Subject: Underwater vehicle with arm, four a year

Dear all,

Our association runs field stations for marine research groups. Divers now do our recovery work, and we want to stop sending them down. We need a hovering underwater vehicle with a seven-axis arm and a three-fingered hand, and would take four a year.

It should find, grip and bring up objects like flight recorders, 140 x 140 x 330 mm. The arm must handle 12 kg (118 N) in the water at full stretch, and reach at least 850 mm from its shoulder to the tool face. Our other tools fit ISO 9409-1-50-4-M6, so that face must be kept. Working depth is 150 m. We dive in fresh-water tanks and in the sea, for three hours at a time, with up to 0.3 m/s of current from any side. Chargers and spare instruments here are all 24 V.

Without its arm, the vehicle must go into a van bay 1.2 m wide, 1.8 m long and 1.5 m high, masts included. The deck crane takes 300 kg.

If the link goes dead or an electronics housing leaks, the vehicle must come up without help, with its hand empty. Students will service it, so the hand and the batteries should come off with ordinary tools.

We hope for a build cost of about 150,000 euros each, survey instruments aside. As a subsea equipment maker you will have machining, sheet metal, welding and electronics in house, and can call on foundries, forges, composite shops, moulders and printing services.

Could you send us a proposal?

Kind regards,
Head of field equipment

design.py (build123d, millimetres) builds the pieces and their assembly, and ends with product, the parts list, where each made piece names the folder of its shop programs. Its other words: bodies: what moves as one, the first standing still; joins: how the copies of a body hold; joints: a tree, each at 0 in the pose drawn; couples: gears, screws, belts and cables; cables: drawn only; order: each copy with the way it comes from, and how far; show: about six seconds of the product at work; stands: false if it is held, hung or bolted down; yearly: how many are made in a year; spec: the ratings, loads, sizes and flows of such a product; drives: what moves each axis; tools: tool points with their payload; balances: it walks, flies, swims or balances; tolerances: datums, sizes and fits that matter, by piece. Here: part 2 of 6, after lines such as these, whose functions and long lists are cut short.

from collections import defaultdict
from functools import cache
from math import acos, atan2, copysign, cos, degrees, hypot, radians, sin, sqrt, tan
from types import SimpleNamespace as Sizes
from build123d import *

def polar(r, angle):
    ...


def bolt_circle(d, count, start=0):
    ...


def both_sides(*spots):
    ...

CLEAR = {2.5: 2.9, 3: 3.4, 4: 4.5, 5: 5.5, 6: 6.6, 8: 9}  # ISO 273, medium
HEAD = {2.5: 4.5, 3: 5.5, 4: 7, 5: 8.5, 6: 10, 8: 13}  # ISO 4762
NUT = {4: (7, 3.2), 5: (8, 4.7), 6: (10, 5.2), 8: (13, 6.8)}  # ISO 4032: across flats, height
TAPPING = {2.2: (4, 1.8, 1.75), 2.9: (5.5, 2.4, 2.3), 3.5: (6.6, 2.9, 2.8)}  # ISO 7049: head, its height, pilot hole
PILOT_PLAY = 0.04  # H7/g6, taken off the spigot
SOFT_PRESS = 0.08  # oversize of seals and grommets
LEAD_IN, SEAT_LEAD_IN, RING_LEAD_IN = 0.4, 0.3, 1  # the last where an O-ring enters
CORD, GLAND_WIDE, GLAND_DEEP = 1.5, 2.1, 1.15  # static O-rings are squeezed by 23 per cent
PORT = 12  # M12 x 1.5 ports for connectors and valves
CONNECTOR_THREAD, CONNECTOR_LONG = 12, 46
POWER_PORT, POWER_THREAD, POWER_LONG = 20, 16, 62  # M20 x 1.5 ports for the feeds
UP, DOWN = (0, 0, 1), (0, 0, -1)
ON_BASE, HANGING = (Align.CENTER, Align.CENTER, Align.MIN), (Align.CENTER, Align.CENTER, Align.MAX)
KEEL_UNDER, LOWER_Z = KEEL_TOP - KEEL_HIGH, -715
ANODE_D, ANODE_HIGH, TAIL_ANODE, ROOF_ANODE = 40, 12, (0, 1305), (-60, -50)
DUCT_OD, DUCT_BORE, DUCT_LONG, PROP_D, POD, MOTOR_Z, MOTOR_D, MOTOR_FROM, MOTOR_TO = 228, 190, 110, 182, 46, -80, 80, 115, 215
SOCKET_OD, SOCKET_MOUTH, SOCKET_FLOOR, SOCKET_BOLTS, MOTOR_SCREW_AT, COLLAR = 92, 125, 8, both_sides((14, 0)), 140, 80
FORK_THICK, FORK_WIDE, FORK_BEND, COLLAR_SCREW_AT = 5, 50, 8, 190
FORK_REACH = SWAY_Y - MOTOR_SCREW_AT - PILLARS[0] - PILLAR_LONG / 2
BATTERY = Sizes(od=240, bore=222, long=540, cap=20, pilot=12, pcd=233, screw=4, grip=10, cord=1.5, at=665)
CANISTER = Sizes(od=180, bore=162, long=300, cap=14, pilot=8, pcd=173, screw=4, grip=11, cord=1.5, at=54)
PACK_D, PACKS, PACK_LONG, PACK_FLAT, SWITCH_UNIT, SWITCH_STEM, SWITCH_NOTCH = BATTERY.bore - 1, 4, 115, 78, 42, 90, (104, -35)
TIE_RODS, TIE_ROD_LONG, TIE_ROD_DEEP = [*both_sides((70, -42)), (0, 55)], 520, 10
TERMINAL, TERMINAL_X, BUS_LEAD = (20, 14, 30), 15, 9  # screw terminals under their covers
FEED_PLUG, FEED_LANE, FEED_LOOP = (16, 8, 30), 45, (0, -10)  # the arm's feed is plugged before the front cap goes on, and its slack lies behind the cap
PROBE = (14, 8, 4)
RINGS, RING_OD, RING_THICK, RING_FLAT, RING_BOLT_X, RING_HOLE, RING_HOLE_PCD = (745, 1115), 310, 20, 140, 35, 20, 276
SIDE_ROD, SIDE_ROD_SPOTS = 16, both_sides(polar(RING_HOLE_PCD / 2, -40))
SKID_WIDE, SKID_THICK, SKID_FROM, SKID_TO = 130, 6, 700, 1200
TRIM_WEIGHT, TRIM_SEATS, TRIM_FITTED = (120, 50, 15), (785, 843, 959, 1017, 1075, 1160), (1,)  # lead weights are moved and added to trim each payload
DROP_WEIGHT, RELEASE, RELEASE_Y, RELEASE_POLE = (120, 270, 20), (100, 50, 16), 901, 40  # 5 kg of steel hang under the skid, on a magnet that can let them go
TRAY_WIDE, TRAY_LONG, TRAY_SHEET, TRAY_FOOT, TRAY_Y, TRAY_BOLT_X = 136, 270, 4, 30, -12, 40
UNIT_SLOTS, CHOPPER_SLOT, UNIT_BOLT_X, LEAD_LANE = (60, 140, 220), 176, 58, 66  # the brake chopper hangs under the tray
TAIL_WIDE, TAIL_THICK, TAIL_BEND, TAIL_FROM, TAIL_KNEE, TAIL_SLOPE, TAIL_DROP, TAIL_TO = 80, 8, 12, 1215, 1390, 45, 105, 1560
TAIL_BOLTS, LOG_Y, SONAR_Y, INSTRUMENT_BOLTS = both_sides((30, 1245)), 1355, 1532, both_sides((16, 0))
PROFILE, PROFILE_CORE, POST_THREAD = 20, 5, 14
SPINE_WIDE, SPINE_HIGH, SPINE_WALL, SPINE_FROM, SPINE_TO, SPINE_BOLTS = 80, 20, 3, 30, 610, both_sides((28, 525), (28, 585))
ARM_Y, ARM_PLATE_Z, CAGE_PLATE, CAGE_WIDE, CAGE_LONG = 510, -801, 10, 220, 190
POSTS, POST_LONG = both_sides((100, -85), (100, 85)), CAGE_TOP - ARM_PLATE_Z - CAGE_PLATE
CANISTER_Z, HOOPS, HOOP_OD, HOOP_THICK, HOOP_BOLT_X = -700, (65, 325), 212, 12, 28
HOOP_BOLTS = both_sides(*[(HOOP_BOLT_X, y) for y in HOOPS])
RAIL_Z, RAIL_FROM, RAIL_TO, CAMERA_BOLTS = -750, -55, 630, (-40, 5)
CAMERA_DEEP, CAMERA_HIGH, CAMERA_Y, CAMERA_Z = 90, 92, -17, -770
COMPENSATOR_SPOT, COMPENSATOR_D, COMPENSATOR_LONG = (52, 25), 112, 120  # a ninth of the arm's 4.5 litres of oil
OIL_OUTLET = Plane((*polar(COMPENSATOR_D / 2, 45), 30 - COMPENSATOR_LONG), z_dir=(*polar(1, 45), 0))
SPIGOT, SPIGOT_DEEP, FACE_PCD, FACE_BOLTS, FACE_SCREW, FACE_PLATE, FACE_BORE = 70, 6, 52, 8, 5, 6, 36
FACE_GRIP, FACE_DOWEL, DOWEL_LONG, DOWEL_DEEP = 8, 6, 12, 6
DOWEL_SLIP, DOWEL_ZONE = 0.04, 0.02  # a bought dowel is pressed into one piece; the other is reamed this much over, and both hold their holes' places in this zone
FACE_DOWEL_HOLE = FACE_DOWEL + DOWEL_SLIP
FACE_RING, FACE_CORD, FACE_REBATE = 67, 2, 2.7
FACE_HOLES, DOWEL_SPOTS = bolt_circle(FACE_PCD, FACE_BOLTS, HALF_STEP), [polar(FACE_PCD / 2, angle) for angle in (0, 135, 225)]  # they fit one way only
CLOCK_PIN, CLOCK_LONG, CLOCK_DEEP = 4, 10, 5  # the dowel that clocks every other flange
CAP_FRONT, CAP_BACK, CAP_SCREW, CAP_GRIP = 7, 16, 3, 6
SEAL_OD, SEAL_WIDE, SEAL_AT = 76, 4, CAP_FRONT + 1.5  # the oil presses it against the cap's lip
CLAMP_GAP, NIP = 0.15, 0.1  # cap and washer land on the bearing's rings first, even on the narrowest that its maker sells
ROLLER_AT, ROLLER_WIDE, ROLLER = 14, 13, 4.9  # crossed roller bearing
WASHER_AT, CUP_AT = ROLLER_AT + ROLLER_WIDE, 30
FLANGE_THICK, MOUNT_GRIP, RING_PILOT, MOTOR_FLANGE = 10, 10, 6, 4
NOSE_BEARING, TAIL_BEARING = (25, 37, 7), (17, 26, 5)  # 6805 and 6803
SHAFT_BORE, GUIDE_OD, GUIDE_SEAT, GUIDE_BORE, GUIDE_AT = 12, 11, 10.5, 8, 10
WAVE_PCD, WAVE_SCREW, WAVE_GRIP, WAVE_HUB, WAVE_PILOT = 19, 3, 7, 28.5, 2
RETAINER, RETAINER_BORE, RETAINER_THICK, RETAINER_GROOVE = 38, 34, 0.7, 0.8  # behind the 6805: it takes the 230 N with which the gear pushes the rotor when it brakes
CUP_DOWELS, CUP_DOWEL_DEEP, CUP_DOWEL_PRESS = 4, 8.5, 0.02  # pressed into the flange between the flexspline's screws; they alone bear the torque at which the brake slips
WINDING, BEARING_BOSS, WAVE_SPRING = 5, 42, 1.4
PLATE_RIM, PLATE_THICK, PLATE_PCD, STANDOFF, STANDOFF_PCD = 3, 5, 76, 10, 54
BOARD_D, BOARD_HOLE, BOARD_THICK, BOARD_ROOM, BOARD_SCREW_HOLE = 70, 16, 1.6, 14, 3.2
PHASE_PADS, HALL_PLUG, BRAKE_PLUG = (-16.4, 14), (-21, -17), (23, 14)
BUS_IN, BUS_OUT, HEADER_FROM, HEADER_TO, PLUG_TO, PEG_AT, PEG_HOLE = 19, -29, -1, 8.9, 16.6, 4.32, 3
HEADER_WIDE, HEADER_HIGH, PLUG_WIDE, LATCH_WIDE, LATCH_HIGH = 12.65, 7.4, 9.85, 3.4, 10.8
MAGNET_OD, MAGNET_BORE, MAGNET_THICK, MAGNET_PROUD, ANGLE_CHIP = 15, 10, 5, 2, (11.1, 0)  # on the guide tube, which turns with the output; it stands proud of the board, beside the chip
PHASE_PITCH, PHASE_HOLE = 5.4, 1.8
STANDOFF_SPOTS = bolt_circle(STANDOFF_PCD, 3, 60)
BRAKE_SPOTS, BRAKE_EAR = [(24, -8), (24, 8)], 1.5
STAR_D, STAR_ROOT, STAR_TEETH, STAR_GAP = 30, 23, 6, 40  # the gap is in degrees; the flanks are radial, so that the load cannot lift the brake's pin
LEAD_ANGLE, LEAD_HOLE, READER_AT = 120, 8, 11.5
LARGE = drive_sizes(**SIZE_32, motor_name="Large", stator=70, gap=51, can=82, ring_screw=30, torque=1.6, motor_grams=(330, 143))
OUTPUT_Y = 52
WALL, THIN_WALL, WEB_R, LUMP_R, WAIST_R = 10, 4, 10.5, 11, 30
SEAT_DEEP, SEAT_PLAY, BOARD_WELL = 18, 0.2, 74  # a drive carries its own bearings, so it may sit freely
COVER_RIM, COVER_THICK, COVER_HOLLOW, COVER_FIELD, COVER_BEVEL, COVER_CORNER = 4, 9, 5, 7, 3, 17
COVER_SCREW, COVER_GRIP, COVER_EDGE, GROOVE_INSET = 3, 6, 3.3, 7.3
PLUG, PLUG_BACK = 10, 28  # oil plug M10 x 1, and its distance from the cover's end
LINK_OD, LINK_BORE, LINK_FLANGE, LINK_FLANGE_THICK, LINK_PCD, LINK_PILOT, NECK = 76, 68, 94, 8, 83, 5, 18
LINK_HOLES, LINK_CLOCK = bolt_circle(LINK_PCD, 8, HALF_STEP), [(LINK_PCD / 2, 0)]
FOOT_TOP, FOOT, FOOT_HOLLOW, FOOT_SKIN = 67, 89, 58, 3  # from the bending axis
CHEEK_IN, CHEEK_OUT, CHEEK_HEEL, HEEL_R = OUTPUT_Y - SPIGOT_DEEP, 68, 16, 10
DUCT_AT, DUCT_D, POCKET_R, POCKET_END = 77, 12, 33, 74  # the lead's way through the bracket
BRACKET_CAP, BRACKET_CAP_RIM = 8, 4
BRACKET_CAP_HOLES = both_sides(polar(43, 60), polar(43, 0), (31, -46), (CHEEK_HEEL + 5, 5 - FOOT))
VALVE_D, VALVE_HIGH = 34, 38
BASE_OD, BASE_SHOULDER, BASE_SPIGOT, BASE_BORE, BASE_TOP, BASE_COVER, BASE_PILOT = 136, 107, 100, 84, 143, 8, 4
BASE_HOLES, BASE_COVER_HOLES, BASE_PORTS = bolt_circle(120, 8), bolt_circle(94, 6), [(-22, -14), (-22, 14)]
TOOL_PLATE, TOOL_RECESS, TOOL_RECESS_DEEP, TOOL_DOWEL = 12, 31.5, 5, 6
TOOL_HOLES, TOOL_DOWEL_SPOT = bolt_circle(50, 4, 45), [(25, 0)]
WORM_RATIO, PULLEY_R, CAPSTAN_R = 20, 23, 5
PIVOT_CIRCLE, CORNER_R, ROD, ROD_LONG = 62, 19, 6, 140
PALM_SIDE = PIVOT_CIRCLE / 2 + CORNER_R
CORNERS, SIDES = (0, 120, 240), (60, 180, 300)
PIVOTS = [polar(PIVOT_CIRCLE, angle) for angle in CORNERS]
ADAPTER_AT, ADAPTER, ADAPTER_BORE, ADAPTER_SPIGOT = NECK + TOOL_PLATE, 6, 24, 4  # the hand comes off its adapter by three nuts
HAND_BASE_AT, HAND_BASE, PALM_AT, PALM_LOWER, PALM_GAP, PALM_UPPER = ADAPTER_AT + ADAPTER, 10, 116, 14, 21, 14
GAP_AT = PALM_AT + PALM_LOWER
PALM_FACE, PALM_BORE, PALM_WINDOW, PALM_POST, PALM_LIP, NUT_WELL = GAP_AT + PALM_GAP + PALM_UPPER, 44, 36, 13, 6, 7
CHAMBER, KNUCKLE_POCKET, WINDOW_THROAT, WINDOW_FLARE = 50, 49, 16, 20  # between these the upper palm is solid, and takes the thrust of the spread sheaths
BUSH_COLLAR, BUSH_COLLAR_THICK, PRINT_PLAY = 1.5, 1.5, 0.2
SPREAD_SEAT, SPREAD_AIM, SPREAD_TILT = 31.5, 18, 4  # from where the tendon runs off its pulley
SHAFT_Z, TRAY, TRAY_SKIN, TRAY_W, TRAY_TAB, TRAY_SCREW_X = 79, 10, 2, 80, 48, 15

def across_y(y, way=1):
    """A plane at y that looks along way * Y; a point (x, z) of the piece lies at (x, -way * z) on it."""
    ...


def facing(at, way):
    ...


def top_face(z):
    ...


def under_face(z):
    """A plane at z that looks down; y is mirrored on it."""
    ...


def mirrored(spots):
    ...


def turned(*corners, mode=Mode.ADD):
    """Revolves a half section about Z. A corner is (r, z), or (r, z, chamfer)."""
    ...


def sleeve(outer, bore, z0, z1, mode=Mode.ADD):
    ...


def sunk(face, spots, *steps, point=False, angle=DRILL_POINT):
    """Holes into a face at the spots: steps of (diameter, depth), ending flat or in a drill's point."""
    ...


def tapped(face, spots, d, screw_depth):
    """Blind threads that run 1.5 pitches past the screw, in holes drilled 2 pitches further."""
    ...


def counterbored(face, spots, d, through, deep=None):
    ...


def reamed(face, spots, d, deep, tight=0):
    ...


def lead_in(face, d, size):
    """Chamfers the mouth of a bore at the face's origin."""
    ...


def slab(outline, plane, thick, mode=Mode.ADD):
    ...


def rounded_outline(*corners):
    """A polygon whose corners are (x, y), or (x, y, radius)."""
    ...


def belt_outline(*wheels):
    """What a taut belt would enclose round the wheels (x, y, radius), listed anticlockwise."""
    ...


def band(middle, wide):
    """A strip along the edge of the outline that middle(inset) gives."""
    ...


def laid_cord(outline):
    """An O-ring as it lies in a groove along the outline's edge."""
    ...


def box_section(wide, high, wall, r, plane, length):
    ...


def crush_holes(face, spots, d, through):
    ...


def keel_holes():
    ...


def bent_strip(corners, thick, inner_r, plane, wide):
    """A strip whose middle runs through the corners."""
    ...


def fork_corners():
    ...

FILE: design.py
@cache
def make_sway_fork():
    outside = SOCKET_OD / 2 + FORK_THICK
    with BuildPart() as fork:
        bent_strip(fork_corners(), FORK_THICK, FORK_BEND, Plane.XZ, FORK_WIDE)
        sunk(top_face(FORK_THICK), SOCKET_BOLTS, (CLEAR[8], FORK_THICK))
        sunk(facing((outside, 0, FORK_REACH), (1, 0, 0)), [(0, 0)], (CLEAR[6], 2 * outside))
        sunk(facing((outside, 0, FORK_REACH + MOTOR_SCREW_AT - COLLAR_SCREW_AT), (1, 0, 0)), [(0, 0)], (CLEAR[5], 2 * outside))
    return fork.part


@cache
def make_thruster():
    r, bore, half, pod = DUCT_OD / 2, DUCT_BORE / 2, DUCT_LONG / 2, POD / 2
    with BuildPart() as thruster:
        with BuildSketch(Plane.XZ):
            with BuildLine():
                Spline((bore + 2, half), (bore, 0), (bore + 2, 18 - half), (r - 7, -half), (r, 16 - half), (r - 4, 15), (bore + 7, half))
                Line((bore + 7, half), (bore + 2, half))
            make_face()
        revolve(axis=Axis.Z)
        turned((0, MOTOR_Z - 28), (pod - 10, MOTOR_Z - 25), (pod, MOTOR_Z - 12), (pod, -18), (6.05, -18), (6.05, -37), (0, -37))
        for x, d in ((0, 22), (-78, 24), (-MOTOR_FROM + 8, 70), (-MOTOR_FROM, MOTOR_D), (-MOTOR_TO, MOTOR_D)):
            with BuildSketch(Plane.YZ.offset(x)):
                with Locations((0, MOTOR_Z)):
                    Circle(d / 2)
        loft(ruled=True)
        with Locations((0, 0, -44)):
            Box(2 * bore + 14, 7, 14)  # strut
        with Locations((-bore - 9, 0, -55)):
            Box(16, 30, 26)
        with Locations(facing((r - 6, 0, -40), (1, 0, 0))):
            Cylinder(5, 9, align=ON_BASE)  # head of the strut's screw
        for side in (-1, 1):
            sunk(facing((-MOTOR_SCREW_AT, side * MOTOR_D / 2, MOTOR_Z), (0, side, 0)), [(0, 0)], (6, 12))
    return thruster.part


@cache
def make_propeller():
    hub, tip = POD / 2 - 1, PROP_D / 2
    with BuildPart() as propeller:
        for turn in (0, 120, 240):
            for x, chord, pitch in ((hub - 6, 26, 50), (50, 80, 26), (tip + 1, 140, 16)):
                with BuildSketch(Plane(Rot(0, 0, turn) * Pos(x, 0, 8) * Rot(pitch, 0, 0) * Plane.YZ.location)):
                    Rectangle(chord, 3)
            loft(ruled=True)
        turned((0, -36.9), (6, -36.9), (6, -17.5), (hub, -17.5), (hub, 25), (hub - 9, 44), (0, 44))
        sleeve(2 * PROP_D, PROP_D, -DUCT_LONG / 2, DUCT_LONG / 2, Mode.SUBTRACT)
        with BuildSketch(top_face(44)):
            RegularPolygon(NUT[8][0] / 2, 6, major_radius=False)
        extrude(amount=NUT[8][1])
    return propeller.part


# ---------------------------------------------------------------- Vehicle: lower hull and pressure housings
def gland_of(h):
    return 1.4 * h.cord, round(0.77 * h.cord, 2)


def pressure_tube(h):
    (wide, deep), r, bore = gland_of(h), h.od / 2, h.bore / 2
    with BuildPart() as tube:
        turned((bore + wide, 0), (r, 0, LEAD_IN), (r, h.long, LEAD_IN), (bore + wide, h.long), (bore + wide, h.long - deep), (bore, h.long - deep), (bore, deep), (bore + wide, deep))
        for face in (under_face(0), top_face(h.long)):
            tapped(face, bolt_circle(h.pcd, 6), h.screw, h.grip)
    return tube.part


def end_cap(h, ports, feed=None, anode=None):
    """z = 0 lies on the tube's end; the ports take connectors and valves."""
    r, pilot, face = h.od / 2, h.bore / 2 - 0.1, top_face(h.cap)
    with BuildPart() as cap:
        turned((0, -h.pilot), (pilot, -h.pilot, 1), (pilot, 0), (r, 0, LEAD_IN), (r, h.cap, LEAD_IN), (0, h.cap))
        sunk(face, bolt_circle(h.pcd, 6), (CLEAR[h.screw], h.cap))
        sunk(face, ports, (PORT, h.cap + h.pilot))
        if feed:
            sunk(face, [feed], (POWER_PORT, h.cap + h.pilot))
            tapped(face, [anode], 6, 8)
    return cap.part


def tray_corners():
    mid = TRAY_SHEET / 2
    return [(TRAY_Y - TRAY_FOOT, mid), (TRAY_Y - mid, mid), (TRAY_Y - mid, TRAY_LONG)]


@cache
def make_electronics_tray():
    """z runs into the canister from the cap; the units stand on the face at y = TRAY_Y."""
    with BuildPart() as tray:
        bent_strip(tray_corners(), TRAY_SHEET, TRAY_SHEET, Plane.YZ, TRAY_WIDE)
        sunk(top_face(TRAY_SHEET), both_sides((TRAY_BOLT_X, TRAY_Y - TRAY_FOOT / 2 - 4)), (CLEAR[4], TRAY_SHEET))
        sunk(across_y(TRAY_Y), both_sides(*[(UNIT_BOLT_X, -z) for z in (*UNIT_SLOTS, CHOPPER_SLOT)]), (4, TRAY_SHEET))
    return tray.part


def cased_unit(wide, long, high):
    with BuildPart() as unit:
        Box(2 * UNIT_BOLT_X + 12, long, 3, align=ON_BASE)
        Box(wide, long, high, align=ON_BASE)
        sunk(top_face(3), both_sides((UNIT_BOLT_X, 0)), (CLEAR[4], 3))
    return unit.part


def cartridge_slice(long):
    """The section that packs and switch unit share, with two terminals on its flat."""
    sleeve(PACK_D, 0, 0, long)
    split(bisect_by=across_y(PACK_FLAT, -1))
    with Locations(*[(x, PACK_FLAT, long / 2) for x in (-TERMINAL_X, TERMINAL_X)]):
        Box(*TERMINAL, align=(Align.CENTER, Align.MIN, Align.CENTER))
    sunk(top_face(long), TIE_RODS, (CLEAR[6], long))


@cache
def make_battery_pack():
    with BuildPart() as pack:
        cartridge_slice(PACK_LONG)
    return pack.part


@cache
def make_switch_unit():
    """Its notches leave the cap's connectors and its own terminals for them open to the side."""
    with BuildPart() as unit:
        cartridge_slice(SWITCH_UNIT)
        with Locations(*both_sides(((SWITCH_STEM + PACK_D) / 2, 0))):
            Box(PACK_D, PACK_D, SWITCH_UNIT, align=(Align.CENTER, Align.MIN, Align.MIN), mode=Mode.SUBTRACT)
        with Locations((0, SWITCH_NOTCH[1])):
            Box(SWITCH_NOTCH[0], PACK_D, SWITCH_UNIT, align=(Align.CENTER, Align.MAX, Align.MIN), mode=Mode.SUBTRACT)
    return unit.part


@cache
def make_feed_plug():
    with BuildPart() as plug:
        Box(*FEED_PLUG, align=(Align.CENTER, Align.MIN, Align.CENTER))
    return plug.part


@cache
def make_main_switch():
    with BuildPart() as switch:
        turned((0, -CONNECTOR_THREAD), (PORT / 2, -CONNECTOR_THREAD, 0.8), (PORT / 2, 0), (7, 0), (7, 10), (15, 10, 1), (15, 26, 2), (0, 26))
        with BuildSketch():
            RegularPolygon(9, 6, major_radius=False)
        extrude(amount=6)
    return switch.part


@cache
def make_pressure_switch():
    with BuildPart() as switch:
        turned((0, -CONNECTOR_THREAD), (PORT / 2, -CONNECTOR_THREAD, 0.8), (PORT / 2, 0), (8, 0), (8, 22, 1), (0, 22))
        with BuildSketch():
            RegularPolygon(9, 6, major_radius=False)
        extrude(amount=6)
        sunk(top_face(22), [(0, 0)], (4, 6))  # where the sea comes in
    return switch.part


@cache
def make_leak_probe():
    with BuildPart() as probe:
        Box(*PROBE, align=ON_BASE)
    return probe.part


@cache
def make_battery_ring():
    with BuildPart() as ring:
        with BuildSketch():
            Circle(RING_OD / 2)
            Rectangle(RING_OD, 2 * RING_FLAT, mode=Mode.INTERSECT)
            Circle(BATTERY.od / 2 + 0.2, mode=Mode.SUBTRACT)
            with Locations(*both_sides(*[polar(RING_HOLE_PCD / 2, angle) for angle in (-20, 0, 20, 40)])):
                Circle(RING_HOLE / 2, mode=Mode.SUBTRACT)
        extrude(amount=RING_THICK / 2, both=True)
        sunk(top_face(RING_THICK / 2), SIDE_ROD_SPOTS, (CLEAR[6], RING_THICK))
        tapped(across_y(RING_FLAT), both_sides((RING_BOLT_X, 0)), 8, 15)
        tapped(across_y(-RING_FLAT, -1), both_sides((RING_BOLT_X, 0)), 6, 10)
        sunk(across_y(-RING_FLAT, -1), [(0, 0)], (8, RING_FLAT - BATTERY.od / 2 + 1))
    return ring.part


@cache
def make_side_rod():
    long = RINGS[1] - RINGS[0] - RING_THICK
    with BuildPart() as rod:
        sleeve(SIDE_ROD, 0, 0, long)
        for face in (under_face(0), top_face(long)):
            tapped(face, [(0, 0)], 6, 10)
    return rod.part


@cache
def make_skid():
    with BuildPart() as skid:
        with BuildSketch():
            with Locations((0, (SKID_FROM + SKID_TO) / 2)):
                RectangleRounded(SKID_WIDE, SKID_TO - SKID_FROM, 25)
        extrude(amount=SKID_THICK)
        sunk(top_face(SKID_THICK), keel_holes() + both_sides(*[(RING_BOLT_X, y) for y in (*TRIM_SEATS, RELEASE_Y)]), (CLEAR[6], SKID_THICK))
        sunk(top_face(SKID_THICK), [(0, RELEASE_Y)], (RELEASE_POLE + 1, SKID_THICK))
    return skid.part


@cache
def make_trim_weight():
    with BuildPart() as weight:
        Box(*TRIM_WEIGHT, align=ON_BASE)
        sunk(under_face(0), both_sides((RING_BOLT_X, 0)), (6, 12))
    return weight.part


@cache
def make_ballast_release():
    """Lies on the skid like a trim weight; its pole reaches through."""
    with BuildPart() as release:
        Box(*RELEASE, align=ON_BASE)
        Cylinder(RELEASE_POLE / 2, SKID_THICK, align=HANGING)
        sunk(under_face(0), both_sides((RING_BOLT_X, 0)), (6, 12))
    return release.part


@cache
def make_drop_weight():
    """The heads of the skid's screws stand in its holes, and keep it from sliding."""
    seats = [y - RELEASE_Y for y in (*TRIM_SEATS, RELEASE_Y) if abs(y - RELEASE_Y) < DROP_WEIGHT[1] / 2]
    with BuildPart() as weight:
        Box(*DROP_WEIGHT, align=HANGING)
        sunk(Plane.XY, both_sides(*[(RING_BOLT_X, y) for y in seats]), (HEAD[6] + 3, DROP_WEIGHT[2]))
    return weight.part


def tail_corners():
    mid, foot = TAIL_THICK / 2, TAIL_KNEE + TAIL_DROP / tan(radians(TAIL_SLOPE))
    return [(TAIL_FROM, mid), (TAIL_KNEE, mid), (foot, mid - TAIL_DROP), (TAIL_TO, mid - TAIL_DROP)]


@cache
def make_tail_bracket():
    with BuildPart() as bracket:
        bent_strip(tail_corners(), TAIL_THICK, TAIL_BEND, Plane.YZ, TAIL_WIDE)
        sunk(top_face(TAIL_THICK), TAIL_BOLTS + [(x, LOG_Y) for x, _ in INSTRUMENT_BOLTS], (CLEAR[6], TAIL_THICK))
        sunk(top_face(TAIL_THICK), [TAIL_ANODE], (6, TAIL_THICK))
        sunk(top_face(TAIL_THICK - TAIL_DROP), [(x, SONAR_Y) for x, _ in INSTRUMENT_BOLTS], (CLEAR[6], TAIL_THICK))
    return bracket.part


@cache
def make_anode():
    with BuildPart() as anode:
        turned((CLEAR[6] / 2, 0), (ANODE_D / 2, 0), (ANODE_D / 2, ANODE_HIGH, 4), (CLEAR[6] / 2, ANODE_HIGH))
    return anode.part


@cache
def make_vent_valve():
    with BuildPart() as valve:
        turned((0, -CONNECTOR_THREAD), (PORT / 2, -CONNECTOR_THREAD, 0.8), (PORT / 2, 0), (8, 0), (8, 14, 1), (0, 14))
        with BuildSketch():
            RegularPolygon(9, 6, major_radius=False)
        extrude(amount=6)
    return valve.part


@cache
def make_doppler_log():
    with BuildPart() as log:
        turned((0, -255), (30, -255), (66, -235), (66, -190), (61, -190), (61, -62, 6), (23, -62), (23, 0), (0, 0))
        sunk(Plane.XY, INSTRUMENT_BOLTS, (6, 12))
    return log.part


@cache
def make_sonar():
    with BuildPart() as sonar:
        with Locations(Pos(0, -14, -72) * Rot(90, 0, 0)):
            Sphere(56)
            Cylinder(52, 92, align=ON_BASE)
        sleeve(46, 0, -40, 0)
        sunk(Plane.XY, INSTRUMENT_BOLTS, (6, 12))
    return sonar.part


# ---------------------------------------------------------------- Vehicle: payload frame
def profile_corners():
    half = PROFILE / 2
    slot = [(half, -half + 1), (half, -3), (half - 1.8, -3), (half - 1.8, -5.2), (half - 3.2, -5.2), (half - 5.5, -2.9), (half - 5.5, 2.9), (half - 3.2, 5.2), (half - 1.8, 5.2), (half - 1.8, 3), (half, 3), (half, half - 1)]
    return [corner for k in range(4) for x, y in slot for corner in [((x, y), (-y, x), (-x, -y), (y, -x))[k]]]


def profile(length):
    slab(rounded_outline(*profile_corners()), Plane.XY, length)
    sunk(top_face(length), [(0, 0)], (PROFILE_CORE, length))


def cross_holes(*heights):
    for z in heights:
        sunk(facing((PROFILE / 2, 0, z), (1, 0, 0)), [(0, 0)], (CLEAR[5], PROFILE))


@cache
def make_post():
    with BuildPart() as post:
        profile(POST_LONG)
        for face in (under_face(0), top_face(POST_LONG)):
            sunk(face, [(0, 0)], (6, POST_THREAD))
        cross_holes(RAIL_Z - ARM_PLATE_Z - CAGE_PLATE)
    return post.part


@cache
def make_rail():
    with BuildPart() as rail:
        profile(RAIL_TO - RAIL_FROM)
        cross_holes(*[y - RAIL_FROM for y in (*CAMERA_BOLTS, *HOOPS, *{ARM_Y + y for _, y in POSTS})])
    return rail.part


@cache
def make_spine():
    with BuildPart() as spine:
        box_section(SPINE_WIDE, SPINE_HIGH, SPINE_WALL, SPINE_WALL + 1, Plane((0, SPINE_FROM, -SPINE_HIGH / 2), x_dir=(1, 0, 0), z_dir=(0, 1, 0)), SPINE_TO - SPINE_FROM)
        crush_holes(Plane.XY, SPINE_BOLTS + HOOP_BOLTS, 6, SPINE_HIGH)
    return spine.part


def cage_plate():
    with BuildSketch() as outline:
        RectangleRounded(CAGE_WIDE, CAGE_LONG, 4)
    slab(outline.sketch, Plane.XY, CAGE_PLATE)
    sunk(top_face(CAGE_PLATE), POSTS, (CLEAR[6], CAGE_PLATE))


@cache
def make_cage_roof():
    with BuildPart() as plate:
        cage_plate()
        sunk(top_face(CAGE_PLATE), [ROOF_ANODE, *[(x, y - ARM_Y) for x, y in SPINE_BOLTS]], (6, CAGE_PLATE))
        sunk(top_face(CAGE_PLATE), [(COMPENSATOR_SPOT[0], COMPENSATOR_SPOT[1] + x) for x, _ in INSTRUMENT_BOLTS], (CLEAR[6], CAGE_PLATE))
    return plate.part


@cache
def make_arm_plate():
    with BuildPart() as plate:
        cage_plate()
        sunk(top_face(CAGE_PLATE), [(0, 0)], (BASE_SPIGOT, CAGE_PLATE))
        sunk(top_face(CAGE_PLATE), BASE_HOLES, (CLEAR[6], CAGE_PLATE))
    return plate.part


@cache
def make_hoop():
    top, lug, side = KEEL_UNDER - SPINE_HIGH - CANISTER_Z, RAIL_Z - CANISTER_Z, CAGE_WIDE / 2
    with BuildPart() as hoop:
        with BuildSketch():
            Circle(HOOP_OD / 2)
            with Locations((0, lug)):
                Rectangle(CAGE_WIDE, PROFILE + 4)
            Rectangle(SPINE_WIDE, top, align=(Align.CENTER, Align.MIN))
            with Locations((0, top)):
                Rectangle(HOOP_OD, 10, align=(Align.CENTER, Align.MIN), mode=Mode.SUBTRACT)
            Circle(CANISTER.od / 2 + 0.2, mode=Mode.SUBTRACT)
        extrude(amount=HOOP_THICK / 2, both=True)
        tapped(across_y(top), both_sides((HOOP_BOLT_X, 0)), 6, 10)
        for way in (-1, 1):
            tapped(facing((way * side, lug, 0), (way, 0, 0)), [(0, 0)], 5, 10)
        sunk(across_y(-HOOP_OD / 2, -1), [(0, 0)], (6, HOOP_OD / 2 - CANISTER.od / 2 + 1))
    return hoop.part


@cache
def make_camera():
    with BuildPart() as camera:
        Box(CAGE_WIDE, CAMERA_DEEP, CAMERA_HIGH)
        fillet(camera.edges(), 3)
        sunk(under_face(-CAMERA_HIGH / 2), both_sides((60, 0)), (56, 3))  # lens ports
        for way in (-1, 1):
            for y in CAMERA_BOLTS:
                sunk(facing((way * CAGE_WIDE / 2, y - CAMERA_Y, RAIL_Z - CAMERA_Z), (way, 0, 0)), [(0, 0)], (5, 12))
    return camera.part


@cache
def make_compensator():
    r, seam = COMPENSATOR_D / 2, -COMPENSATOR_LONG / 2
    with BuildPart() as compensator:
        turned((0, -COMPENSATOR_LONG), (r - 4, -COMPENSATOR_LONG, 5), (r - 4, seam - 5), (r, seam - 5), (r, seam + 5), (r - 4, seam + 5), (r - 4, -4, 2), (23, -4), (23, 0), (0, 0))
        with Locations(OIL_OUTLET):
            Cylinder(6, 12)
        sunk(Plane.XY, INSTRUMENT_BOLTS, (6, 12))
    return compensator.part


# ---------------------------------------------------------------- Arm: drives
def output_flange(s):
    spigot, seat, pilot, end = (SPIGOT - PILOT_PLAY) / 2, s.roller_bore / 2, (s.boss_bore - PILOT_PLAY) / 2, CUP_AT + 4
    shoulder = [(spigot, ROLLER_AT, 0.6)] if seat + 5 >= spigot else [(spigot, ROLLER_AT - 0.6, 0.6), (seat + 5, ROLLER_AT - 0.6), (seat + 5, ROLLER_AT)]
    with BuildPart() as flange:
        turned((FACE_BORE / 2, 0, LEAD_IN), (FACE_RING / 2, 0, LEAD_IN), (FACE_RING / 2, FACE_REBATE), (spigot, FACE_REBATE, LEAD_IN), *shoulder, (seat, ROLLER_AT), (seat, WASHER_AT - NIP, LEAD_IN),
               (pilot, WASHER_AT - NIP), (pilot, end, LEAD_IN), (GUIDE_SEAT / 2, end), (GUIDE_SEAT / 2, GUIDE_AT), (FACE_BORE / 2, GUIDE_AT))
        tapped(under_face(0), FACE_HOLES, FACE_SCREW, FACE_GRIP)
        reamed(under_face(0), DOWEL_SPOTS, FACE_DOWEL, DOWEL_DEEP)
        tapped(top_face(WASHER_AT), s.cup_holes, s.cup_screw[0], s.cup_screw[1] - s.boss_thick - CUP_AT + WASHER_AT)
        reamed(top_face(WASHER_AT), s.cup_dowels, s.cup_dowel[0], CUP_DOWEL_DEEP, CUP_DOWEL_PRESS)
    return flange.part


def clamp_washer(s):
    with BuildPart() as washer:
        turned((s.boss_bore / 2, WASHER_AT, LEAD_IN), (s.roller_bore / 2 + 5, WASHER_AT), (s.roller_bore / 2 + 5, CUP_AT, LEAD_IN), (s.boss_bore / 2, CUP_AT))
        sunk(top_face(CUP_AT), s.cup_holes, (CLEAR[s.cup_screw[0]], CUP_AT - WASHER_AT))
        sunk(top_face(CUP_AT), s.cup_dowels, (s.cup_dowel_hole, CUP_AT - WASHER_AT))
    return washer.part


def seal_cap(s):
    lip, seal, back, relief = SPIGOT / 2 + 0.25, SEAL_OD / 2, CAP_BACK - CLAMP_GAP, s.roller_pitch / 2 + 1.5
    mouth = [(relief, ROLLER_AT), (relief, ROLLER_AT - 0.7), (seal, ROLLER_AT - 0.7, SEAT_LEAD_IN)] if relief > seal else [(seal, ROLLER_AT, SEAT_LEAD_IN)]
    with BuildPart() as cap:
        turned((lip, CAP_FRONT), (s.nose / 2, CAP_FRONT, 0.6), (s.nose / 2, back, LEAD_IN), (s.roller_od / 2, back, LEAD_IN), (s.roller_od / 2, ROLLER_AT), *mouth, (seal, SEAL_AT), (lip, SEAL_AT))
        counterbored(under_face(CAP_FRONT), s.cap_holes, CAP_SCREW, back - CAP_FRONT)
    return cap.part


def gear_housing(s):
    roller, ring, flange, gland = s.roller_od / 2, s.ring_od / 2, s.mount - FLANGE_THICK, CAP_BACK - CLAMP_GAP + GLAND_DEEP
    with BuildPart() as housing:
        turned((roller + GLAND_WIDE, CAP_BACK), (s.nose / 2, CAP_BACK, LEAD_IN), (s.nose / 2, flange), (s.od / 2, flange, LEAD_IN), (s.od / 2, s.mount, LEAD_IN),
               (ring + GLAND_WIDE, s.mount), (ring + GLAND_WIDE, s.mount - GLAND_DEEP), (ring, s.mount - GLAND_DEEP, LEAD_IN), (ring, s.seat), (s.cup_room / 2, s.seat, LEAD_IN),
               (s.cup_room / 2, WASHER_AT), (roller, WASHER_AT), (roller, gland, LEAD_IN), (roller + GLAND_WIDE, gland))
        tapped(under_face(CAP_BACK), s.cap_holes, CAP_SCREW, CAP_GRIP)
        tapped(top_face(s.seat), s.ring_holes, s.screw, s.ring_screw - s.ring_bolted + s.seat)
        sunk(top_face(s.mount), s.mount_holes, (CLEAR[s.screw], FLANGE_THICK))
        reamed(top_face(s.mount), s.clock_spot, CLOCK_PIN, CLOCK_DEEP)
    return housing.part

def motor_housing(s):
    flange, stator, bearing, web = (s.ring_od - PILOT_PLAY) / 2, s.stator / 2, (NOSE_BEARING[1] - 0.02) / 2, s.motor + MOTOR_FLANGE  # bearing seat N7
    outside = [(flange, web, LEAD_IN), (s.can / 2, web), (s.can / 2, s.rim, LEAD_IN)] if s.flanged else [(flange, s.rim, LEAD_IN)]
    with BuildPart() as housing:
        turned((bearing - 1.5, s.motor), (s.ring_spigot / 2, s.motor), (s.ring_spigot / 2, s.ring_face, SEAT_LEAD_IN), (flange, s.ring_face, LEAD_IN), *outside, (stator, s.rim, LEAD_IN), (stator, s.stack_at),
               (stator - 1, s.stack_at), (stator - 1, s.stack_at - 0.5), (bearing, s.stack_at - 0.5, SEAT_LEAD_IN), (bearing, s.bearing), (bearing - 1.5, s.bearing))
        sleeve(RETAINER, 0, s.retainer, s.retainer + RETAINER_GROOVE, Mode.SUBTRACT)
        sleeve(s.stator - 2, BEARING_BOSS, web, s.stack_at, Mode.SUBTRACT)  # room for the end windings
        sunk(under_face(s.ring_face), s.ring_holes, (CLEAR[s.screw], min(s.ring_bolted, s.rim) - s.ring_face))
        if s.flanged:
            tapped(top_face(s.rim), bolt_circle(PLATE_PCD, 3), 3, 7)
    return housing.part


def end_plate(s):
    outer, pilot, bearing, under = (min(s.can, s.ring_od - 0.4)) / 2, s.stator / 2 - PILOT_PLAY, TAIL_BEARING[1] / 2, s.plate - PLATE_THICK  # pilot H8/f7
    spring_seat = s.tail_bearing + TAIL_BEARING[2] + WAVE_SPRING
    with BuildPart() as plate:
        turned((bearing, s.tail_bearing, LEAD_IN), (bearing + 2.5, s.tail_bearing, LEAD_IN), (bearing + 2.5, under), (pilot, under, LEAD_IN), (pilot, s.rim), (outer, s.rim), (outer, s.plate, LEAD_IN),
               (bearing - 2.5, s.plate), (bearing - 2.5, spring_seat), (bearing, spring_seat))
        top = top_face(s.plate)
        sunk(top, *((bolt_circle(PLATE_PCD, 3), (CLEAR[3], PLATE_RIM)) if s.flanged else (s.ring_holes, (CLEAR[s.screw], PLATE_RIM))))
        sunk(top, STANDOFF_SPOTS, (3, PLATE_THICK))
        sunk(top, BRAKE_SPOTS, (2.5, PLATE_THICK))
        sunk(top, [s.lead_spot], (LEAD_HOLE, PLATE_THICK))
    return plate.part


def rotor_shaft(s):
    nose, tail, seat, bore = NOSE_BEARING[0] / 2, TAIL_BEARING[0] / 2, (s.rotor_bore - PILOT_PLAY) / 2, SHAFT_BORE / 2
    start, shoulder, collar, end = s.bearing - WAVE_PILOT, s.bearing + NOSE_BEARING[2], s.stack_at + s.stack, s.plate + 7.5
    with BuildPart() as shaft:
        turned((bore, start, LEAD_IN), (nose, start, LEAD_IN), (nose, shoulder), (nose + 1.5, shoulder), (nose + 1.5, s.stack_at), (seat, s.stack_at, LEAD_IN), (seat, collar), (seat + 1.5, collar),
               (seat + 1.5, collar + 1.5), (tail + 1.3, collar + 1.5), (tail + 1.3, s.tail_bearing), (tail, s.tail_bearing), (tail, end, LEAD_IN), (bore, end, LEAD_IN))
        tapped(under_face(start), bolt_circle(WAVE_PCD, 4), WAVE_SCREW, WAVE_GRIP)
    return shaft.part


def guide_tube(s):
    seat, r, neck, end = (GUIDE_SEAT - PILOT_PLAY) / 2, GUIDE_OD / 2, (MAGNET_BORE - PILOT_PLAY) / 2, s.guide_end
    with BuildPart() as tube:
        turned((GUIDE_BORE / 2, GUIDE_AT, LEAD_IN), (seat, GUIDE_AT, LEAD_IN), (seat, CUP_AT + 4), (r, CUP_AT + 4), (r, end - MAGNET_THICK), (neck, end - MAGNET_THICK), (neck, end, SEAT_LEAD_IN), (GUIDE_BORE / 2, end, LEAD_IN))
    return tube.part


@cache
def make_joint_board():
    with BuildPart() as board:
        sleeve(BOARD_D, BOARD_HOLE, 0, BOARD_THICK)
        sunk(top_face(BOARD_THICK), STANDOFF_SPOTS, (BOARD_SCREW_HOLE, BOARD_THICK))
        sunk(top_face(BOARD_THICK), [(PHASE_PADS[0] + k * PHASE_PITCH, PHASE_PADS[1]) for k in (-1, 0, 1)], (PHASE_HOLE, BOARD_THICK))
        sunk(top_face(BOARD_THICK), [(0, y + PEG_AT) for y in (BUS_IN, BUS_OUT)], (PEG_HOLE, BOARD_THICK))
    return board.part


@cache
def make_bus_connector():
    """Right-angle header with its plug and latch; the front row of pins is on y = 0."""
    behind = (Align.CENTER, Align.MAX, Align.MIN)
    with BuildPart() as connector:
        with Locations((0, HEADER_TO, 0)):
            Box(HEADER_WIDE, HEADER_TO - HEADER_FROM, HEADER_HIGH, align=behind)
        with Locations((0, PLUG_TO, 0.3)):
            Box(PLUG_WIDE, PLUG_TO - HEADER_TO, HEADER_HIGH, align=behind)
        with Locations((0, PLUG_TO - 1, HEADER_HIGH)):
            Box(LATCH_WIDE, PLUG_TO - HEADER_TO + 2, LATCH_HIGH - HEADER_HIGH, align=behind)
    return connector.part


def roller_ring(s, outer):
    """A ring of the crossed roller bearing; the rollers are one ridge on the inner ring."""
    p, h, mid, end = s.roller_pitch / 2, ROLLER / sqrt(2), ROLLER_AT + ROLLER_WIDE / 2, WASHER_AT
    with BuildPart() as ring:
        if outer:
            turned((p + 0.25, ROLLER_AT), (s.roller_od / 2, ROLLER_AT, 0.6), (s.roller_od / 2, end, 0.6), (p + 0.25, end), (p + 0.25, mid + h), (p + 0.25 + h, mid), (p + 0.25, mid - h))
        else:
            turned((s.roller_bore / 2, ROLLER_AT, 0.6), (p - 0.25, ROLLER_AT), (p - 0.25, mid - h), (p, mid - h), (p + h, mid), (p, mid + h), (p - 0.25, mid + h), (p - 0.25, end), (s.roller_bore / 2, end, 0.6))
    return ring.part


def circular_spline(s):
    teeth, spigot, top = 0.501 * s.teeth_d, (s.ring_spigot - PILOT_PLAY / 2) / 2, s.motor - 0.2
    with BuildPart() as ring:
        turned((teeth, s.seat), (s.ring_od / 2, s.seat, 0.6), (s.ring_od / 2, s.ring_face, 0.6), (spigot, s.ring_face), (spigot, top, SEAT_LEAD_IN), (teeth, top))
        sunk(top_face(s.ring_face), s.ring_holes, (CLEAR[s.screw], s.ring_face - s.seat))
    return ring.part


def flexspline(s):
    r, t, boss = 0.4965 * s.teeth_d, 0.012 * s.teeth_d, s.boss / 2
    with BuildPart() as cup:
        turned((s.boss_bore / 2, CUP_AT), (boss, CUP_AT), (boss, CUP_AT + 1), (r - t / 2, CUP_AT + 1, 3 * t), (r - t / 2, s.seat - t), (r, s.seat), (r, s.motor - 1), (r - 1.5 * t, s.motor - 1),
               (r - 1.5 * t, CUP_AT + 1 + t, 2.5 * t), (boss, CUP_AT + 1 + t), (boss, CUP_AT + s.boss_thick), (s.boss_bore / 2, CUP_AT + s.boss_thick))
        sunk(under_face(CUP_AT), s.cup_holes, (CLEAR[s.cup_screw[0]], s.boss_thick))
        sunk(under_face(CUP_AT), mirrored(s.cup_dowels), (s.cup_dowel_hole, s.boss_thick))  # reamed to order by the gear's maker
    return cup.part


def wave_generator(s):
    r, race, top = 0.475 * s.teeth_d, 0.41 * s.teeth_d, s.bearing - WAVE_PILOT
    with BuildPart() as plug:
        turned((SHAFT_BORE / 2, s.seat), (r, s.seat, 0.6), (r, top), (race + 2, top), (race + 2, top - 3), (race - 2, top - 3), (race - 2, top), (WAVE_HUB / 2, top), (WAVE_HUB / 2, s.bearing),
               (NOSE_BEARING[0] / 2, s.bearing), (NOSE_BEARING[0] / 2, top), (SHAFT_BORE / 2, top))
        sunk(under_face(s.seat), bolt_circle(WAVE_PCD, 4), (CLEAR[WAVE_SCREW], top - s.seat))
    return plug.part


def stator(s):
    r, gap, z0, z1 = s.stator / 2, s.gap / 2, s.stack_at, s.stack_at + s.stack
    with BuildPart() as stack:
        turned((gap, z0), (gap + 1.3, z0), (gap + 1.3, z0 - WINDING, 1.5), (r - 2, z0 - WINDING, 1.5), (r - 2, z0), (r, z0), (r, z1), (r - 2, z1), (r - 2, z1 + WINDING, 1.5), (gap + 1.3, z1 + WINDING, 1.5),
               (gap + 1.3, z1), (gap, z1))
    return stack.part


def rotor(s):
    with BuildPart() as magnets:
        sleeve(s.gap - 1.2, s.rotor_bore, s.stack_at, s.stack_at + s.stack)
    return magnets.part


@cache
def make_rotary_seal():
    """Its heel is at z = 0, and its U opens toward the oil."""
    r, track, heel = (SEAL_OD + SOFT_PRESS) / 2, SPIGOT / 2, 1.5
    with BuildPart() as seal:
        turned((track, 0), (r, 0), (r, SEAL_WIDE), (r - 0.7, SEAL_WIDE), (r - 0.7, heel), (track + 0.7, heel), (track + 0.7, SEAL_WIDE), (track, SEAL_WIDE))
    return seal.part


@cache
def make_wave_spring():
    rise = (WAVE_SPRING - 0.3) / 2
    with BuildPart() as spring:
        rims = [Edge.make_spline([(*polar(r, a), rise + rise * cos(radians(3 * a))) for a in range(0, 360, 10)], periodic=True) for r in (10.7, 12.8)]
        extrude(Face.make_surface_from_curves(*rims), amount=0.3, dir=UP)
    return spring.part


@cache
def make_retaining_ring():
    with BuildPart() as ring:
        sleeve(RETAINER, RETAINER_BORE, 0, RETAINER_THICK)
    return ring.part


@cache
def make_brake_star():
    with BuildPart() as star:
        turned((TAIL_BEARING[0] / 2 - 0.015, 1), (STAR_D / 2, 1), (STAR_D / 2, 3), (10, 3), (10, 4), (TAIL_BEARING[0] / 2 - 0.015, 4))
        with BuildSketch(top_face(3)):
            with PolarLocations(0, STAR_TEETH):
                Polygon((0, 0), polar(STAR_D, -STAR_GAP / 2), polar(STAR_D, STAR_GAP / 2), align=None)
            Circle(STAR_ROOT / 2, mode=Mode.SUBTRACT)
        extrude(amount=-2, mode=Mode.SUBTRACT)
    return star.part


@cache
def make_brake_solenoid():
    with BuildPart() as solenoid:
        with Locations((25, 0, 0)):
            Box(16, 10, 8, align=ON_BASE)
            Box(10, 22, BRAKE_EAR, align=ON_BASE)
        with Locations(facing((17, 0, 2), (-1, 0, 0))):
            Cylinder(1.5, 1.5, align=ON_BASE)  # the pin stands drawn back, as under power; without it a spring drives it 3 into the star
        sunk(top_face(BRAKE_EAR), BRAKE_SPOTS, (CLEAR[2.5], BRAKE_EAR))
    return solenoid.part


@cache
def make_encoder_ring():
    bore = (TAIL_BEARING[0] + PILOT_PLAY) / 2
    with BuildPart() as ring:
        turned((bore, 4), (10, 4), (10, 5.5), (13, 5.5), (13, 7.5), (bore, 7.5))
    return ring.part


@cache
def make_encoder_head():
    with BuildPart() as head:
        with Locations((0, READER_AT, STANDOFF - 2)):
            Box(8, 6, 2, align=ON_BASE)
    return head.part


@cache
def make_standoff():
    with BuildPart() as standoff:
        with BuildSketch():
            RegularPolygon(2.75, 6, major_radius=False)
        extrude(amount=STANDOFF)
        turned((0, 0), (0, -PLATE_THICK), (1.5, -PLATE_THICK, 0.3), (1.5, 0))
        sunk(top_face(STANDOFF), [(0, 0)], (3, 6))
    return standoff.part


# ---------------------------------------------------------------- Arm: housings, brackets and links
def teardrop(m, inset=0, end=None):
    """A module's side: round about the bending axis, tapering to a tongue along the barrel."""
    r, knee = m.bend.od / 2, (m.neck, m.back - WEB_R - 6)
    normal = degrees(atan2(knee[1], knee[0]) - acos(r / hypot(*knee)))
    start, half, top = polar(r - inset, normal), m.neck - inset, (end or m.tongue) - inset
    bend = start[1] + (start[0] - half) / tan(radians(normal))
    with BuildSketch() as outline:
        with BuildLine():
            ThreePointArc((-start[0], start[1]), (0, inset - r), start)
            Polyline(start, (half, bend), (half, top), (-half, top), (-half, bend), (-start[0], start[1]))
        make_face()
        fillet(outline.vertices().group_by(Axis.Y)[1], WAIST_R / 2 + inset)
        if not end:
            fillet(outline.vertices().group_by(Axis.Y)[-1], COVER_CORNER - inset)
    return outline.sketch


def barrel_section(m):
    """The barrel with the flat that carries the cover."""
    with BuildSketch() as outline:
        Circle(m.barrel / 2)
        with Locations((0, m.cover_y / 2)):
            Rectangle(2 * m.neck, -m.cover_y)
        fillet(outline.vertices().filter_by_position(Axis.Y, m.cover_y + 1, -1), LUMP_R)
    return outline.sketch


def module_housing(m):
    r, side, cover = m.barrel / 2, Plane.XZ, across_y(m.cover_y, -1)
    web = rounded_outline((-m.neck, m.back - WEB_R - 1), (m.neck, m.back - WEB_R - 1), (m.neck, m.back, WEB_R), (r + 1, m.back), (r + 1, m.mouth), (-r - 1, m.mouth), (-r - 1, m.back), (-m.neck, m.back, WEB_R))
    with BuildPart() as housing:
        slab(web, side.offset(-r - 1), r + 1 - m.cover_y)
        slab(barrel_section(m), Plane.XY, m.mouth, Mode.INTERSECT)
        with Locations((0, m.mount_y, m.rib)):
            Box(m.barrel, m.barrel, m.barrel, align=(Align.CENTER, Align.MIN, Align.MAX), mode=Mode.SUBTRACT)  # room for the gear housing
        slab(teardrop(m, end=m.back - WEB_R), cover, m.cover_y - m.mount_y)
        # the bending drive's seat, and the wiring room under the cover
        sunk(across_y(m.mount_y), [(0, 0)], (m.bend.ring_od + SEAT_PLAY, m.mount_y - m.cover_y))
        slab(teardrop(m, WALL), cover, m.cover_y - m.mount_y + SEAT_DEEP, Mode.SUBTRACT)
        slab(band(lambda by: teardrop(m, GROOVE_INSET + by), GLAND_WIDE), cover, -GLAND_DEEP, Mode.SUBTRACT)
        tapped(across_y(m.mount_y), m.bend.mount_holes, m.bend.screw, MOUNT_GRIP)
        reamed(across_y(m.mount_y), m.bend.clock_spot, CLOCK_PIN, CLOCK_DEEP + 0.5)
        lead_in(across_y(m.mount_y), m.bend.ring_od + SEAT_PLAY, SEAT_LEAD_IN)
        tapped(cover, m.cover_holes, COVER_SCREW, COVER_GRIP)
        # the rolling drive's seat; the barrel is undercut to a thin wall
        shelf = m.back + THIN_WALL
        sunk(top_face(m.mouth), [(0, 0)], (m.roll.ring_od + SEAT_PLAY, m.mouth - shelf))
        sunk(top_face(m.mouth), [(0, 0)], (BOARD_WELL, m.mouth - m.floor))
        sleeve(m.barrel - 2 * THIN_WALL, 0, shelf, m.mouth - SEAT_DEEP, Mode.SUBTRACT)
        tapped(top_face(m.mouth), m.roll.mount_holes, m.roll.screw, MOUNT_GRIP)
        reamed(top_face(m.mouth), m.roll.clock_spot, CLOCK_PIN, CLOCK_DEEP + 0.5)
        lead_in(top_face(m.mouth), m.roll.ring_od + SEAT_PLAY, SEAT_LEAD_IN)
    return housing.part


def module_cover(m):
    with BuildPart() as cover:
        slab(teardrop(m), Plane.XY, COVER_RIM)
        slab(teardrop(m, COVER_FIELD), Plane.XY, COVER_THICK)
        chamfer(cover.edges().group_by(Axis.Z)[-1], COVER_BEVEL)
        sunk(under_face(0), [(0, 0)], (m.bend.od - 4 * COVER_FIELD, COVER_HOLLOW))
        sunk(top_face(COVER_RIM), m.cover_holes, (CLEAR[COVER_SCREW], COVER_RIM))
        sunk(top_face(COVER_THICK), [(0, m.tongue - PLUG_BACK)], (PLUG, COVER_THICK))
    return cover.part


def cover_seal(m):
    return laid_cord(teardrop(m, GROOVE_INSET))


def cheek_outline(inset=0):
    heel = HEEL_R - FOOT
    return belt_outline((0, 0, LINK_FLANGE / 2 - inset), (-CHEEK_HEEL, heel, HEEL_R - inset), (CHEEK_HEEL, heel, HEEL_R - inset))


def pocket_outline(outset=0):
    return belt_outline((0, 0, POCKET_R + outset), (0, -POCKET_END, HEEL_R + outset))


@cache
def make_bracket():
    r, ankle, outside = LINK_FLANGE / 2, CHEEK_HEEL + HEEL_R + 5, Plane.XZ.offset(-CHEEK_OUT)
    normal = degrees(atan2(CHEEK_IN, ankle) - acos(r / hypot(ankle, CHEEK_IN)))
    with BuildPart() as bracket:
        with BuildSketch(top_face(-FOOT)):
            with BuildLine():
                ThreePointArc(polar(r, 180 - normal), (0, -r), polar(r, normal))
                Polyline(polar(r, normal), (ankle, CHEEK_IN), (-ankle, CHEEK_IN), polar(r, 180 - normal))
            make_face()
        extrude(amount=FOOT - FOOT_TOP)
        turned((0, -FOOT), (0, -FOOT - LINK_PILOT), ((LINK_BORE - PILOT_PLAY) / 2, -FOOT - LINK_PILOT, LEAD_IN), ((LINK_BORE - PILOT_PLAY) / 2, -FOOT))
        slab(cheek_outline(), outside, CHEEK_OUT - CHEEK_IN)
        sunk(under_face(-FOOT - LINK_PILOT), [(0, 0)], (FOOT_HOLLOW, FOOT + LINK_PILOT - FOOT_TOP - FOOT_SKIN))
        counterbored(top_face(-FOOT_TOP), LINK_HOLES, FACE_SCREW, FOOT - FOOT_TOP)
        reamed(under_face(-FOOT), LINK_CLOCK, CLOCK_PIN, CLOCK_DEEP + 0.5, -DOWEL_SLIP)
        # the socket for the bending output, and the lead's way round to it
        sunk(across_y(CHEEK_IN, -1), [(0, 0)], (SPIGOT, SPIGOT_DEEP), (FACE_BORE, CHEEK_OUT - CHEEK_IN))
        lead_in(across_y(CHEEK_IN, -1), SPIGOT, RING_LEAD_IN)
        sunk(across_y(OUTPUT_Y, -1), FACE_HOLES, (CLEAR[FACE_SCREW], FACE_PLATE))
        sunk(across_y(OUTPUT_Y, -1), DOWEL_SPOTS, (FACE_DOWEL_HOLE, FACE_PLATE))
        slab(pocket_outline(), outside, CHEEK_OUT - OUTPUT_Y - FACE_PLATE, Mode.SUBTRACT)
        slab(band(lambda by: pocket_outline(2.5 - by), GLAND_WIDE), outside, GLAND_DEEP, Mode.SUBTRACT)
        sunk(across_y(OUTPUT_Y + FACE_PLATE), [(0, DUCT_AT)], (DUCT_D, OUTPUT_Y + FACE_PLATE - FOOT_HOLLOW / 2 + 3))
        tapped(across_y(CHEEK_OUT), mirrored(BRACKET_CAP_HOLES), COVER_SCREW, COVER_GRIP)
    return bracket.part


@cache
def make_bracket_cap():
    with BuildPart() as cap:
        slab(cheek_outline(), Plane.XY, BRACKET_CAP_RIM)
        slab(pocket_outline(2), Plane.XY, BRACKET_CAP)
        chamfer(cap.edges().group_by(Axis.Z)[-1], COVER_BEVEL)
        sunk(top_face(BRACKET_CAP_RIM), BRACKET_CAP_HOLES, (CLEAR[COVER_SCREW], BRACKET_CAP_RIM))
        sunk(top_face(BRACKET_CAP), [(0, 0)], (PORT, BRACKET_CAP))
    return cap.part


@cache
def make_bracket_seal():
    return laid_cord(pocket_outline(2.5))


def link_tube(length):
    r, bore, flange = LINK_OD / 2, LINK_BORE / 2, length - LINK_FLANGE_THICK
    with BuildPart() as link:
        turned((SPIGOT / 2, -SPIGOT_DEEP, RING_LEAD_IN), (r, -SPIGOT_DEEP, LEAD_IN), (r, flange), (LINK_FLANGE / 2, flange, LEAD_IN), (LINK_FLANGE / 2, length, LEAD_IN), (bore + GLAND_WIDE, length),
               (bore + GLAND_WIDE, length - GLAND_DEEP), (bore, length - GLAND_DEEP, LEAD_IN), (bore, FACE_PLATE), (FACE_BORE / 2, FACE_PLATE, LEAD_IN), (FACE_BORE / 2, 0, LEAD_IN), (SPIGOT / 2, 0))
        sunk(top_face(FACE_PLATE), FACE_HOLES, (CLEAR[FACE_SCREW], FACE_PLATE))
        sunk(top_face(FACE_PLATE), DOWEL_SPOTS, (FACE_DOWEL_HOLE, FACE_PLATE))
        sunk(top_face(length), LINK_HOLES, (FACE_SCREW, LINK_FLANGE_THICK))
        reamed(top_face(length), LINK_CLOCK, CLOCK_PIN, CLOCK_DEEP)
    return link.part


@cache
def make_base_housing():
    s, r, ring, bore, spigot = LARGE, BASE_OD / 2, (LARGE.ring_od + SEAT_PLAY) / 2, BASE_BORE / 2, (BASE_SPIGOT - 0.2) / 2
    with BuildPart() as housing:
        turned((ring, s.mount, SEAT_LEAD_IN), (r, s.mount, 1.5), (r, BASE_SHOULDER, LEAD_IN), (spigot, BASE_SHOULDER), (spigot, BASE_TOP, LEAD_IN), (bore + GLAND_WIDE, BASE_TOP), (bore + GLAND_WIDE, BASE_TOP - GLAND_DEEP),
               (bore, BASE_TOP - GLAND_DEEP, LEAD_IN), (bore, BASE_SHOULDER - 5), (ring, BASE_SHOULDER - 5))
        tapped(under_face(s.mount), s.mount_holes, s.screw, MOUNT_GRIP)
        reamed(under_face(s.mount), s.clock_spot, CLOCK_PIN, CLOCK_DEEP + 0.5)
        tapped(top_face(BASE_SHOULDER), BASE_HOLES, 6, 10)
        tapped(top_face(BASE_TOP), BASE_COVER_HOLES, COVER_SCREW, 8)
    return housing.part


@cache
def make_base_cover():
    r, pilot = (BASE_SPIGOT - 0.2) / 2, (BASE_BORE - PILOT_PLAY) / 2
    with BuildPart() as cover:
        turned((0, -BASE_PILOT), (pilot, -BASE_PILOT, LEAD_IN), (pilot, 0), (r, 0), (r, BASE_COVER, LEAD_IN), (0, BASE_COVER))
        sunk(top_face(BASE_COVER), BASE_COVER_HOLES, (CLEAR[COVER_SCREW], BASE_COVER))
        sunk(top_face(BASE_COVER), BASE_PORTS, (PORT, BASE_COVER + BASE_PILOT))
    return cover.part


@cache
def make_tool_plate():
    r, pilot, top = LINK_FLANGE / 2, (LINK_BORE - PILOT_PLAY) / 2, top_face(TOOL_PLATE)
    with BuildPart() as plate:
        turned((0, -LINK_PILOT), (pilot, -LINK_PILOT, LEAD_IN), (pilot, 0), (r, 0, LEAD_IN), (r, TOOL_PLATE, LEAD_IN), (TOOL_RECESS / 2, TOOL_PLATE, LEAD_IN), (TOOL_RECESS / 2, TOOL_PLATE - TOOL_RECESS_DEEP),
               (0, TOOL_PLATE - TOOL_RECESS_DEEP))
        sunk(top, [(0, 0)], (PORT, TOOL_PLATE + LINK_PILOT))
        counterbored(top, LINK_HOLES, FACE_SCREW, TOOL_PLATE, 6)
        tapped(top, TOOL_HOLES, 6, 10)
        reamed(top, TOOL_DOWEL_SPOT, TOOL_DOWEL, DOWEL_DEEP)
        reamed(under_face(0), LINK_CLOCK, CLOCK_PIN, CLOCK_DEEP + 0.5, -DOWEL_SLIP)
    return plate.part


@cache
def make_oil_plug():
    with BuildPart() as plug:
        turned((0, -8), (PLUG / 2, -8, 0.6), (PLUG / 2, 0), (7, 0), (7, 3, 0.6), (0, 3))
        with BuildSketch(top_face(3)):
            RegularPolygon(2.5, 6, major_radius=False)
        extrude(amount=-5, mode=Mode.SUBTRACT)
    return plug.part


@cache
def make_fill_valve():
    with BuildPart() as valve:
        turned((0, -BRACKET_CAP), (PORT / 2, -BRACKET_CAP, 0.8), (PORT / 2, 0), (10, 0), (10, 6), (VALVE_D / 2, 6, 1), (VALVE_D / 2, VALVE_HIGH, 2), (0, VALVE_HIGH))
    return valve.part


@cache
def make_hose_fitting():
    with BuildPart() as fitting:
        turned((2, -10), (PORT / 2, -10, 0.8), (PORT / 2, 0), (8.5, 0), (8.5, 8), (5, 8), (5, 20, 1), (2, 20))
    return fitting.part


# ---------------------------------------------------------------- Hand: palm and fingers
def palm_outline():
    return belt_outline(*[(x, y, CORNER_R) for x, y in PIVOTS])


def side_frame(angle, z):
    """On a side of the palm: z outward, y toward the wrist."""
    return Plane((*polar(PALM_SIDE, angle), z), x_dir=(*polar(1, angle - 90), 0), z_dir=(*polar(1, angle), 0))


def spread_seats():
    """Where the sheaths of the spread joints end, each looking back along its sheath. One of a pair tilts up and one down, so that they pass each other."""
    return {(corner, side): Plane(Rot(0, 0, corner) * Pos(PIVOT_CIRCLE, 0, GAP_AT + PALM_GAP / 2) * Rot(0, 0, side * SPREAD_AIM) * Pos(0, side * PULLEY_R) * Rot(0, side * SPREAD_TILT - 90, 0) * Pos(0, 0, SPREAD_SEAT))
            for corner in CORNERS[1:] for side in (-1, 1)}


def palm_lips(play=0, mode=Mode.ADD):
    """The lower palm's stepped rim, which centres the upper palm."""
    for angle in SIDES:
        with Locations(side_frame(angle, GAP_AT)):
            for long, high in ((PALM_WINDOW + 2 * PALM_POST, PALM_GAP - PRINT_PLAY), (PALM_WINDOW + 4 * PALM_POST, PALM_GAP / 2)):
                Box(long + 2 * play, high + play, PALM_LIP + play, align=(Align.CENTER, Align.MAX, Align.MAX), mode=mode)


def palm_hollows():
    """Between the palms: a pocket for each knuckle, and a chamber from which a flared window opens on each side."""
    throat, mouth = WINDOW_THROAT / 2, PALM_WINDOW / 2
    with BuildSketch() as hollows:
        Circle(CHAMBER / 2)
        with Locations(*PIVOTS):
            Circle(KNUCKLE_POCKET / 2)
        with PolarLocations(PALM_SIDE, len(SIDES), SIDES[0]):
            Polygon((0, -mouth), (0, mouth), (-WINDOW_FLARE, throat), (-PALM_SIDE + throat, throat), (-PALM_SIDE + throat, -throat), (-WINDOW_FLARE, -throat), align=None)
    slab(hollows.sketch, top_face(GAP_AT), PALM_GAP, Mode.SUBTRACT)


def bush_seat(face, od, through, sunk_by=0):
    sunk(face, [(0, 0)], (od + 2 * (BUSH_COLLAR + PRINT_PLAY), sunk_by + BUSH_COLLAR_THICK), (od, through))


def palm_plate(z, thick):
    slab(palm_outline(), top_face(z), thick)
    sunk(top_face(z + thick), PIVOTS, (CLEAR[ROD], thick))
    for angle in SIDES:
        sunk(side_frame(angle, z + thick / 2), both_sides((TRAY_SCREW_X, 0)), (TAPPING[3.5][2], 12))


@cache
def make_hand_adapter():
    spigot, top = (TOOL_RECESS - PILOT_PLAY) / 2, top_face(HAND_BASE_AT)
    with BuildPart() as adapter:
        slab(palm_outline(), top, -ADAPTER)
        turned((0, ADAPTER_AT), (0, ADAPTER_AT - ADAPTER_SPIGOT), (spigot, ADAPTER_AT - ADAPTER_SPIGOT, LEAD_IN), (spigot, ADAPTER_AT))
        sunk(top, [(0, 0)], (ADAPTER_BORE, ADAPTER + ADAPTER_SPIGOT))
        sunk(top, TOOL_HOLES + PIVOTS, (CLEAR[6], ADAPTER))
        sunk(top, TOOL_DOWEL_SPOT, (TOOL_DOWEL + DOWEL_SLIP, ADAPTER))
    return adapter.part
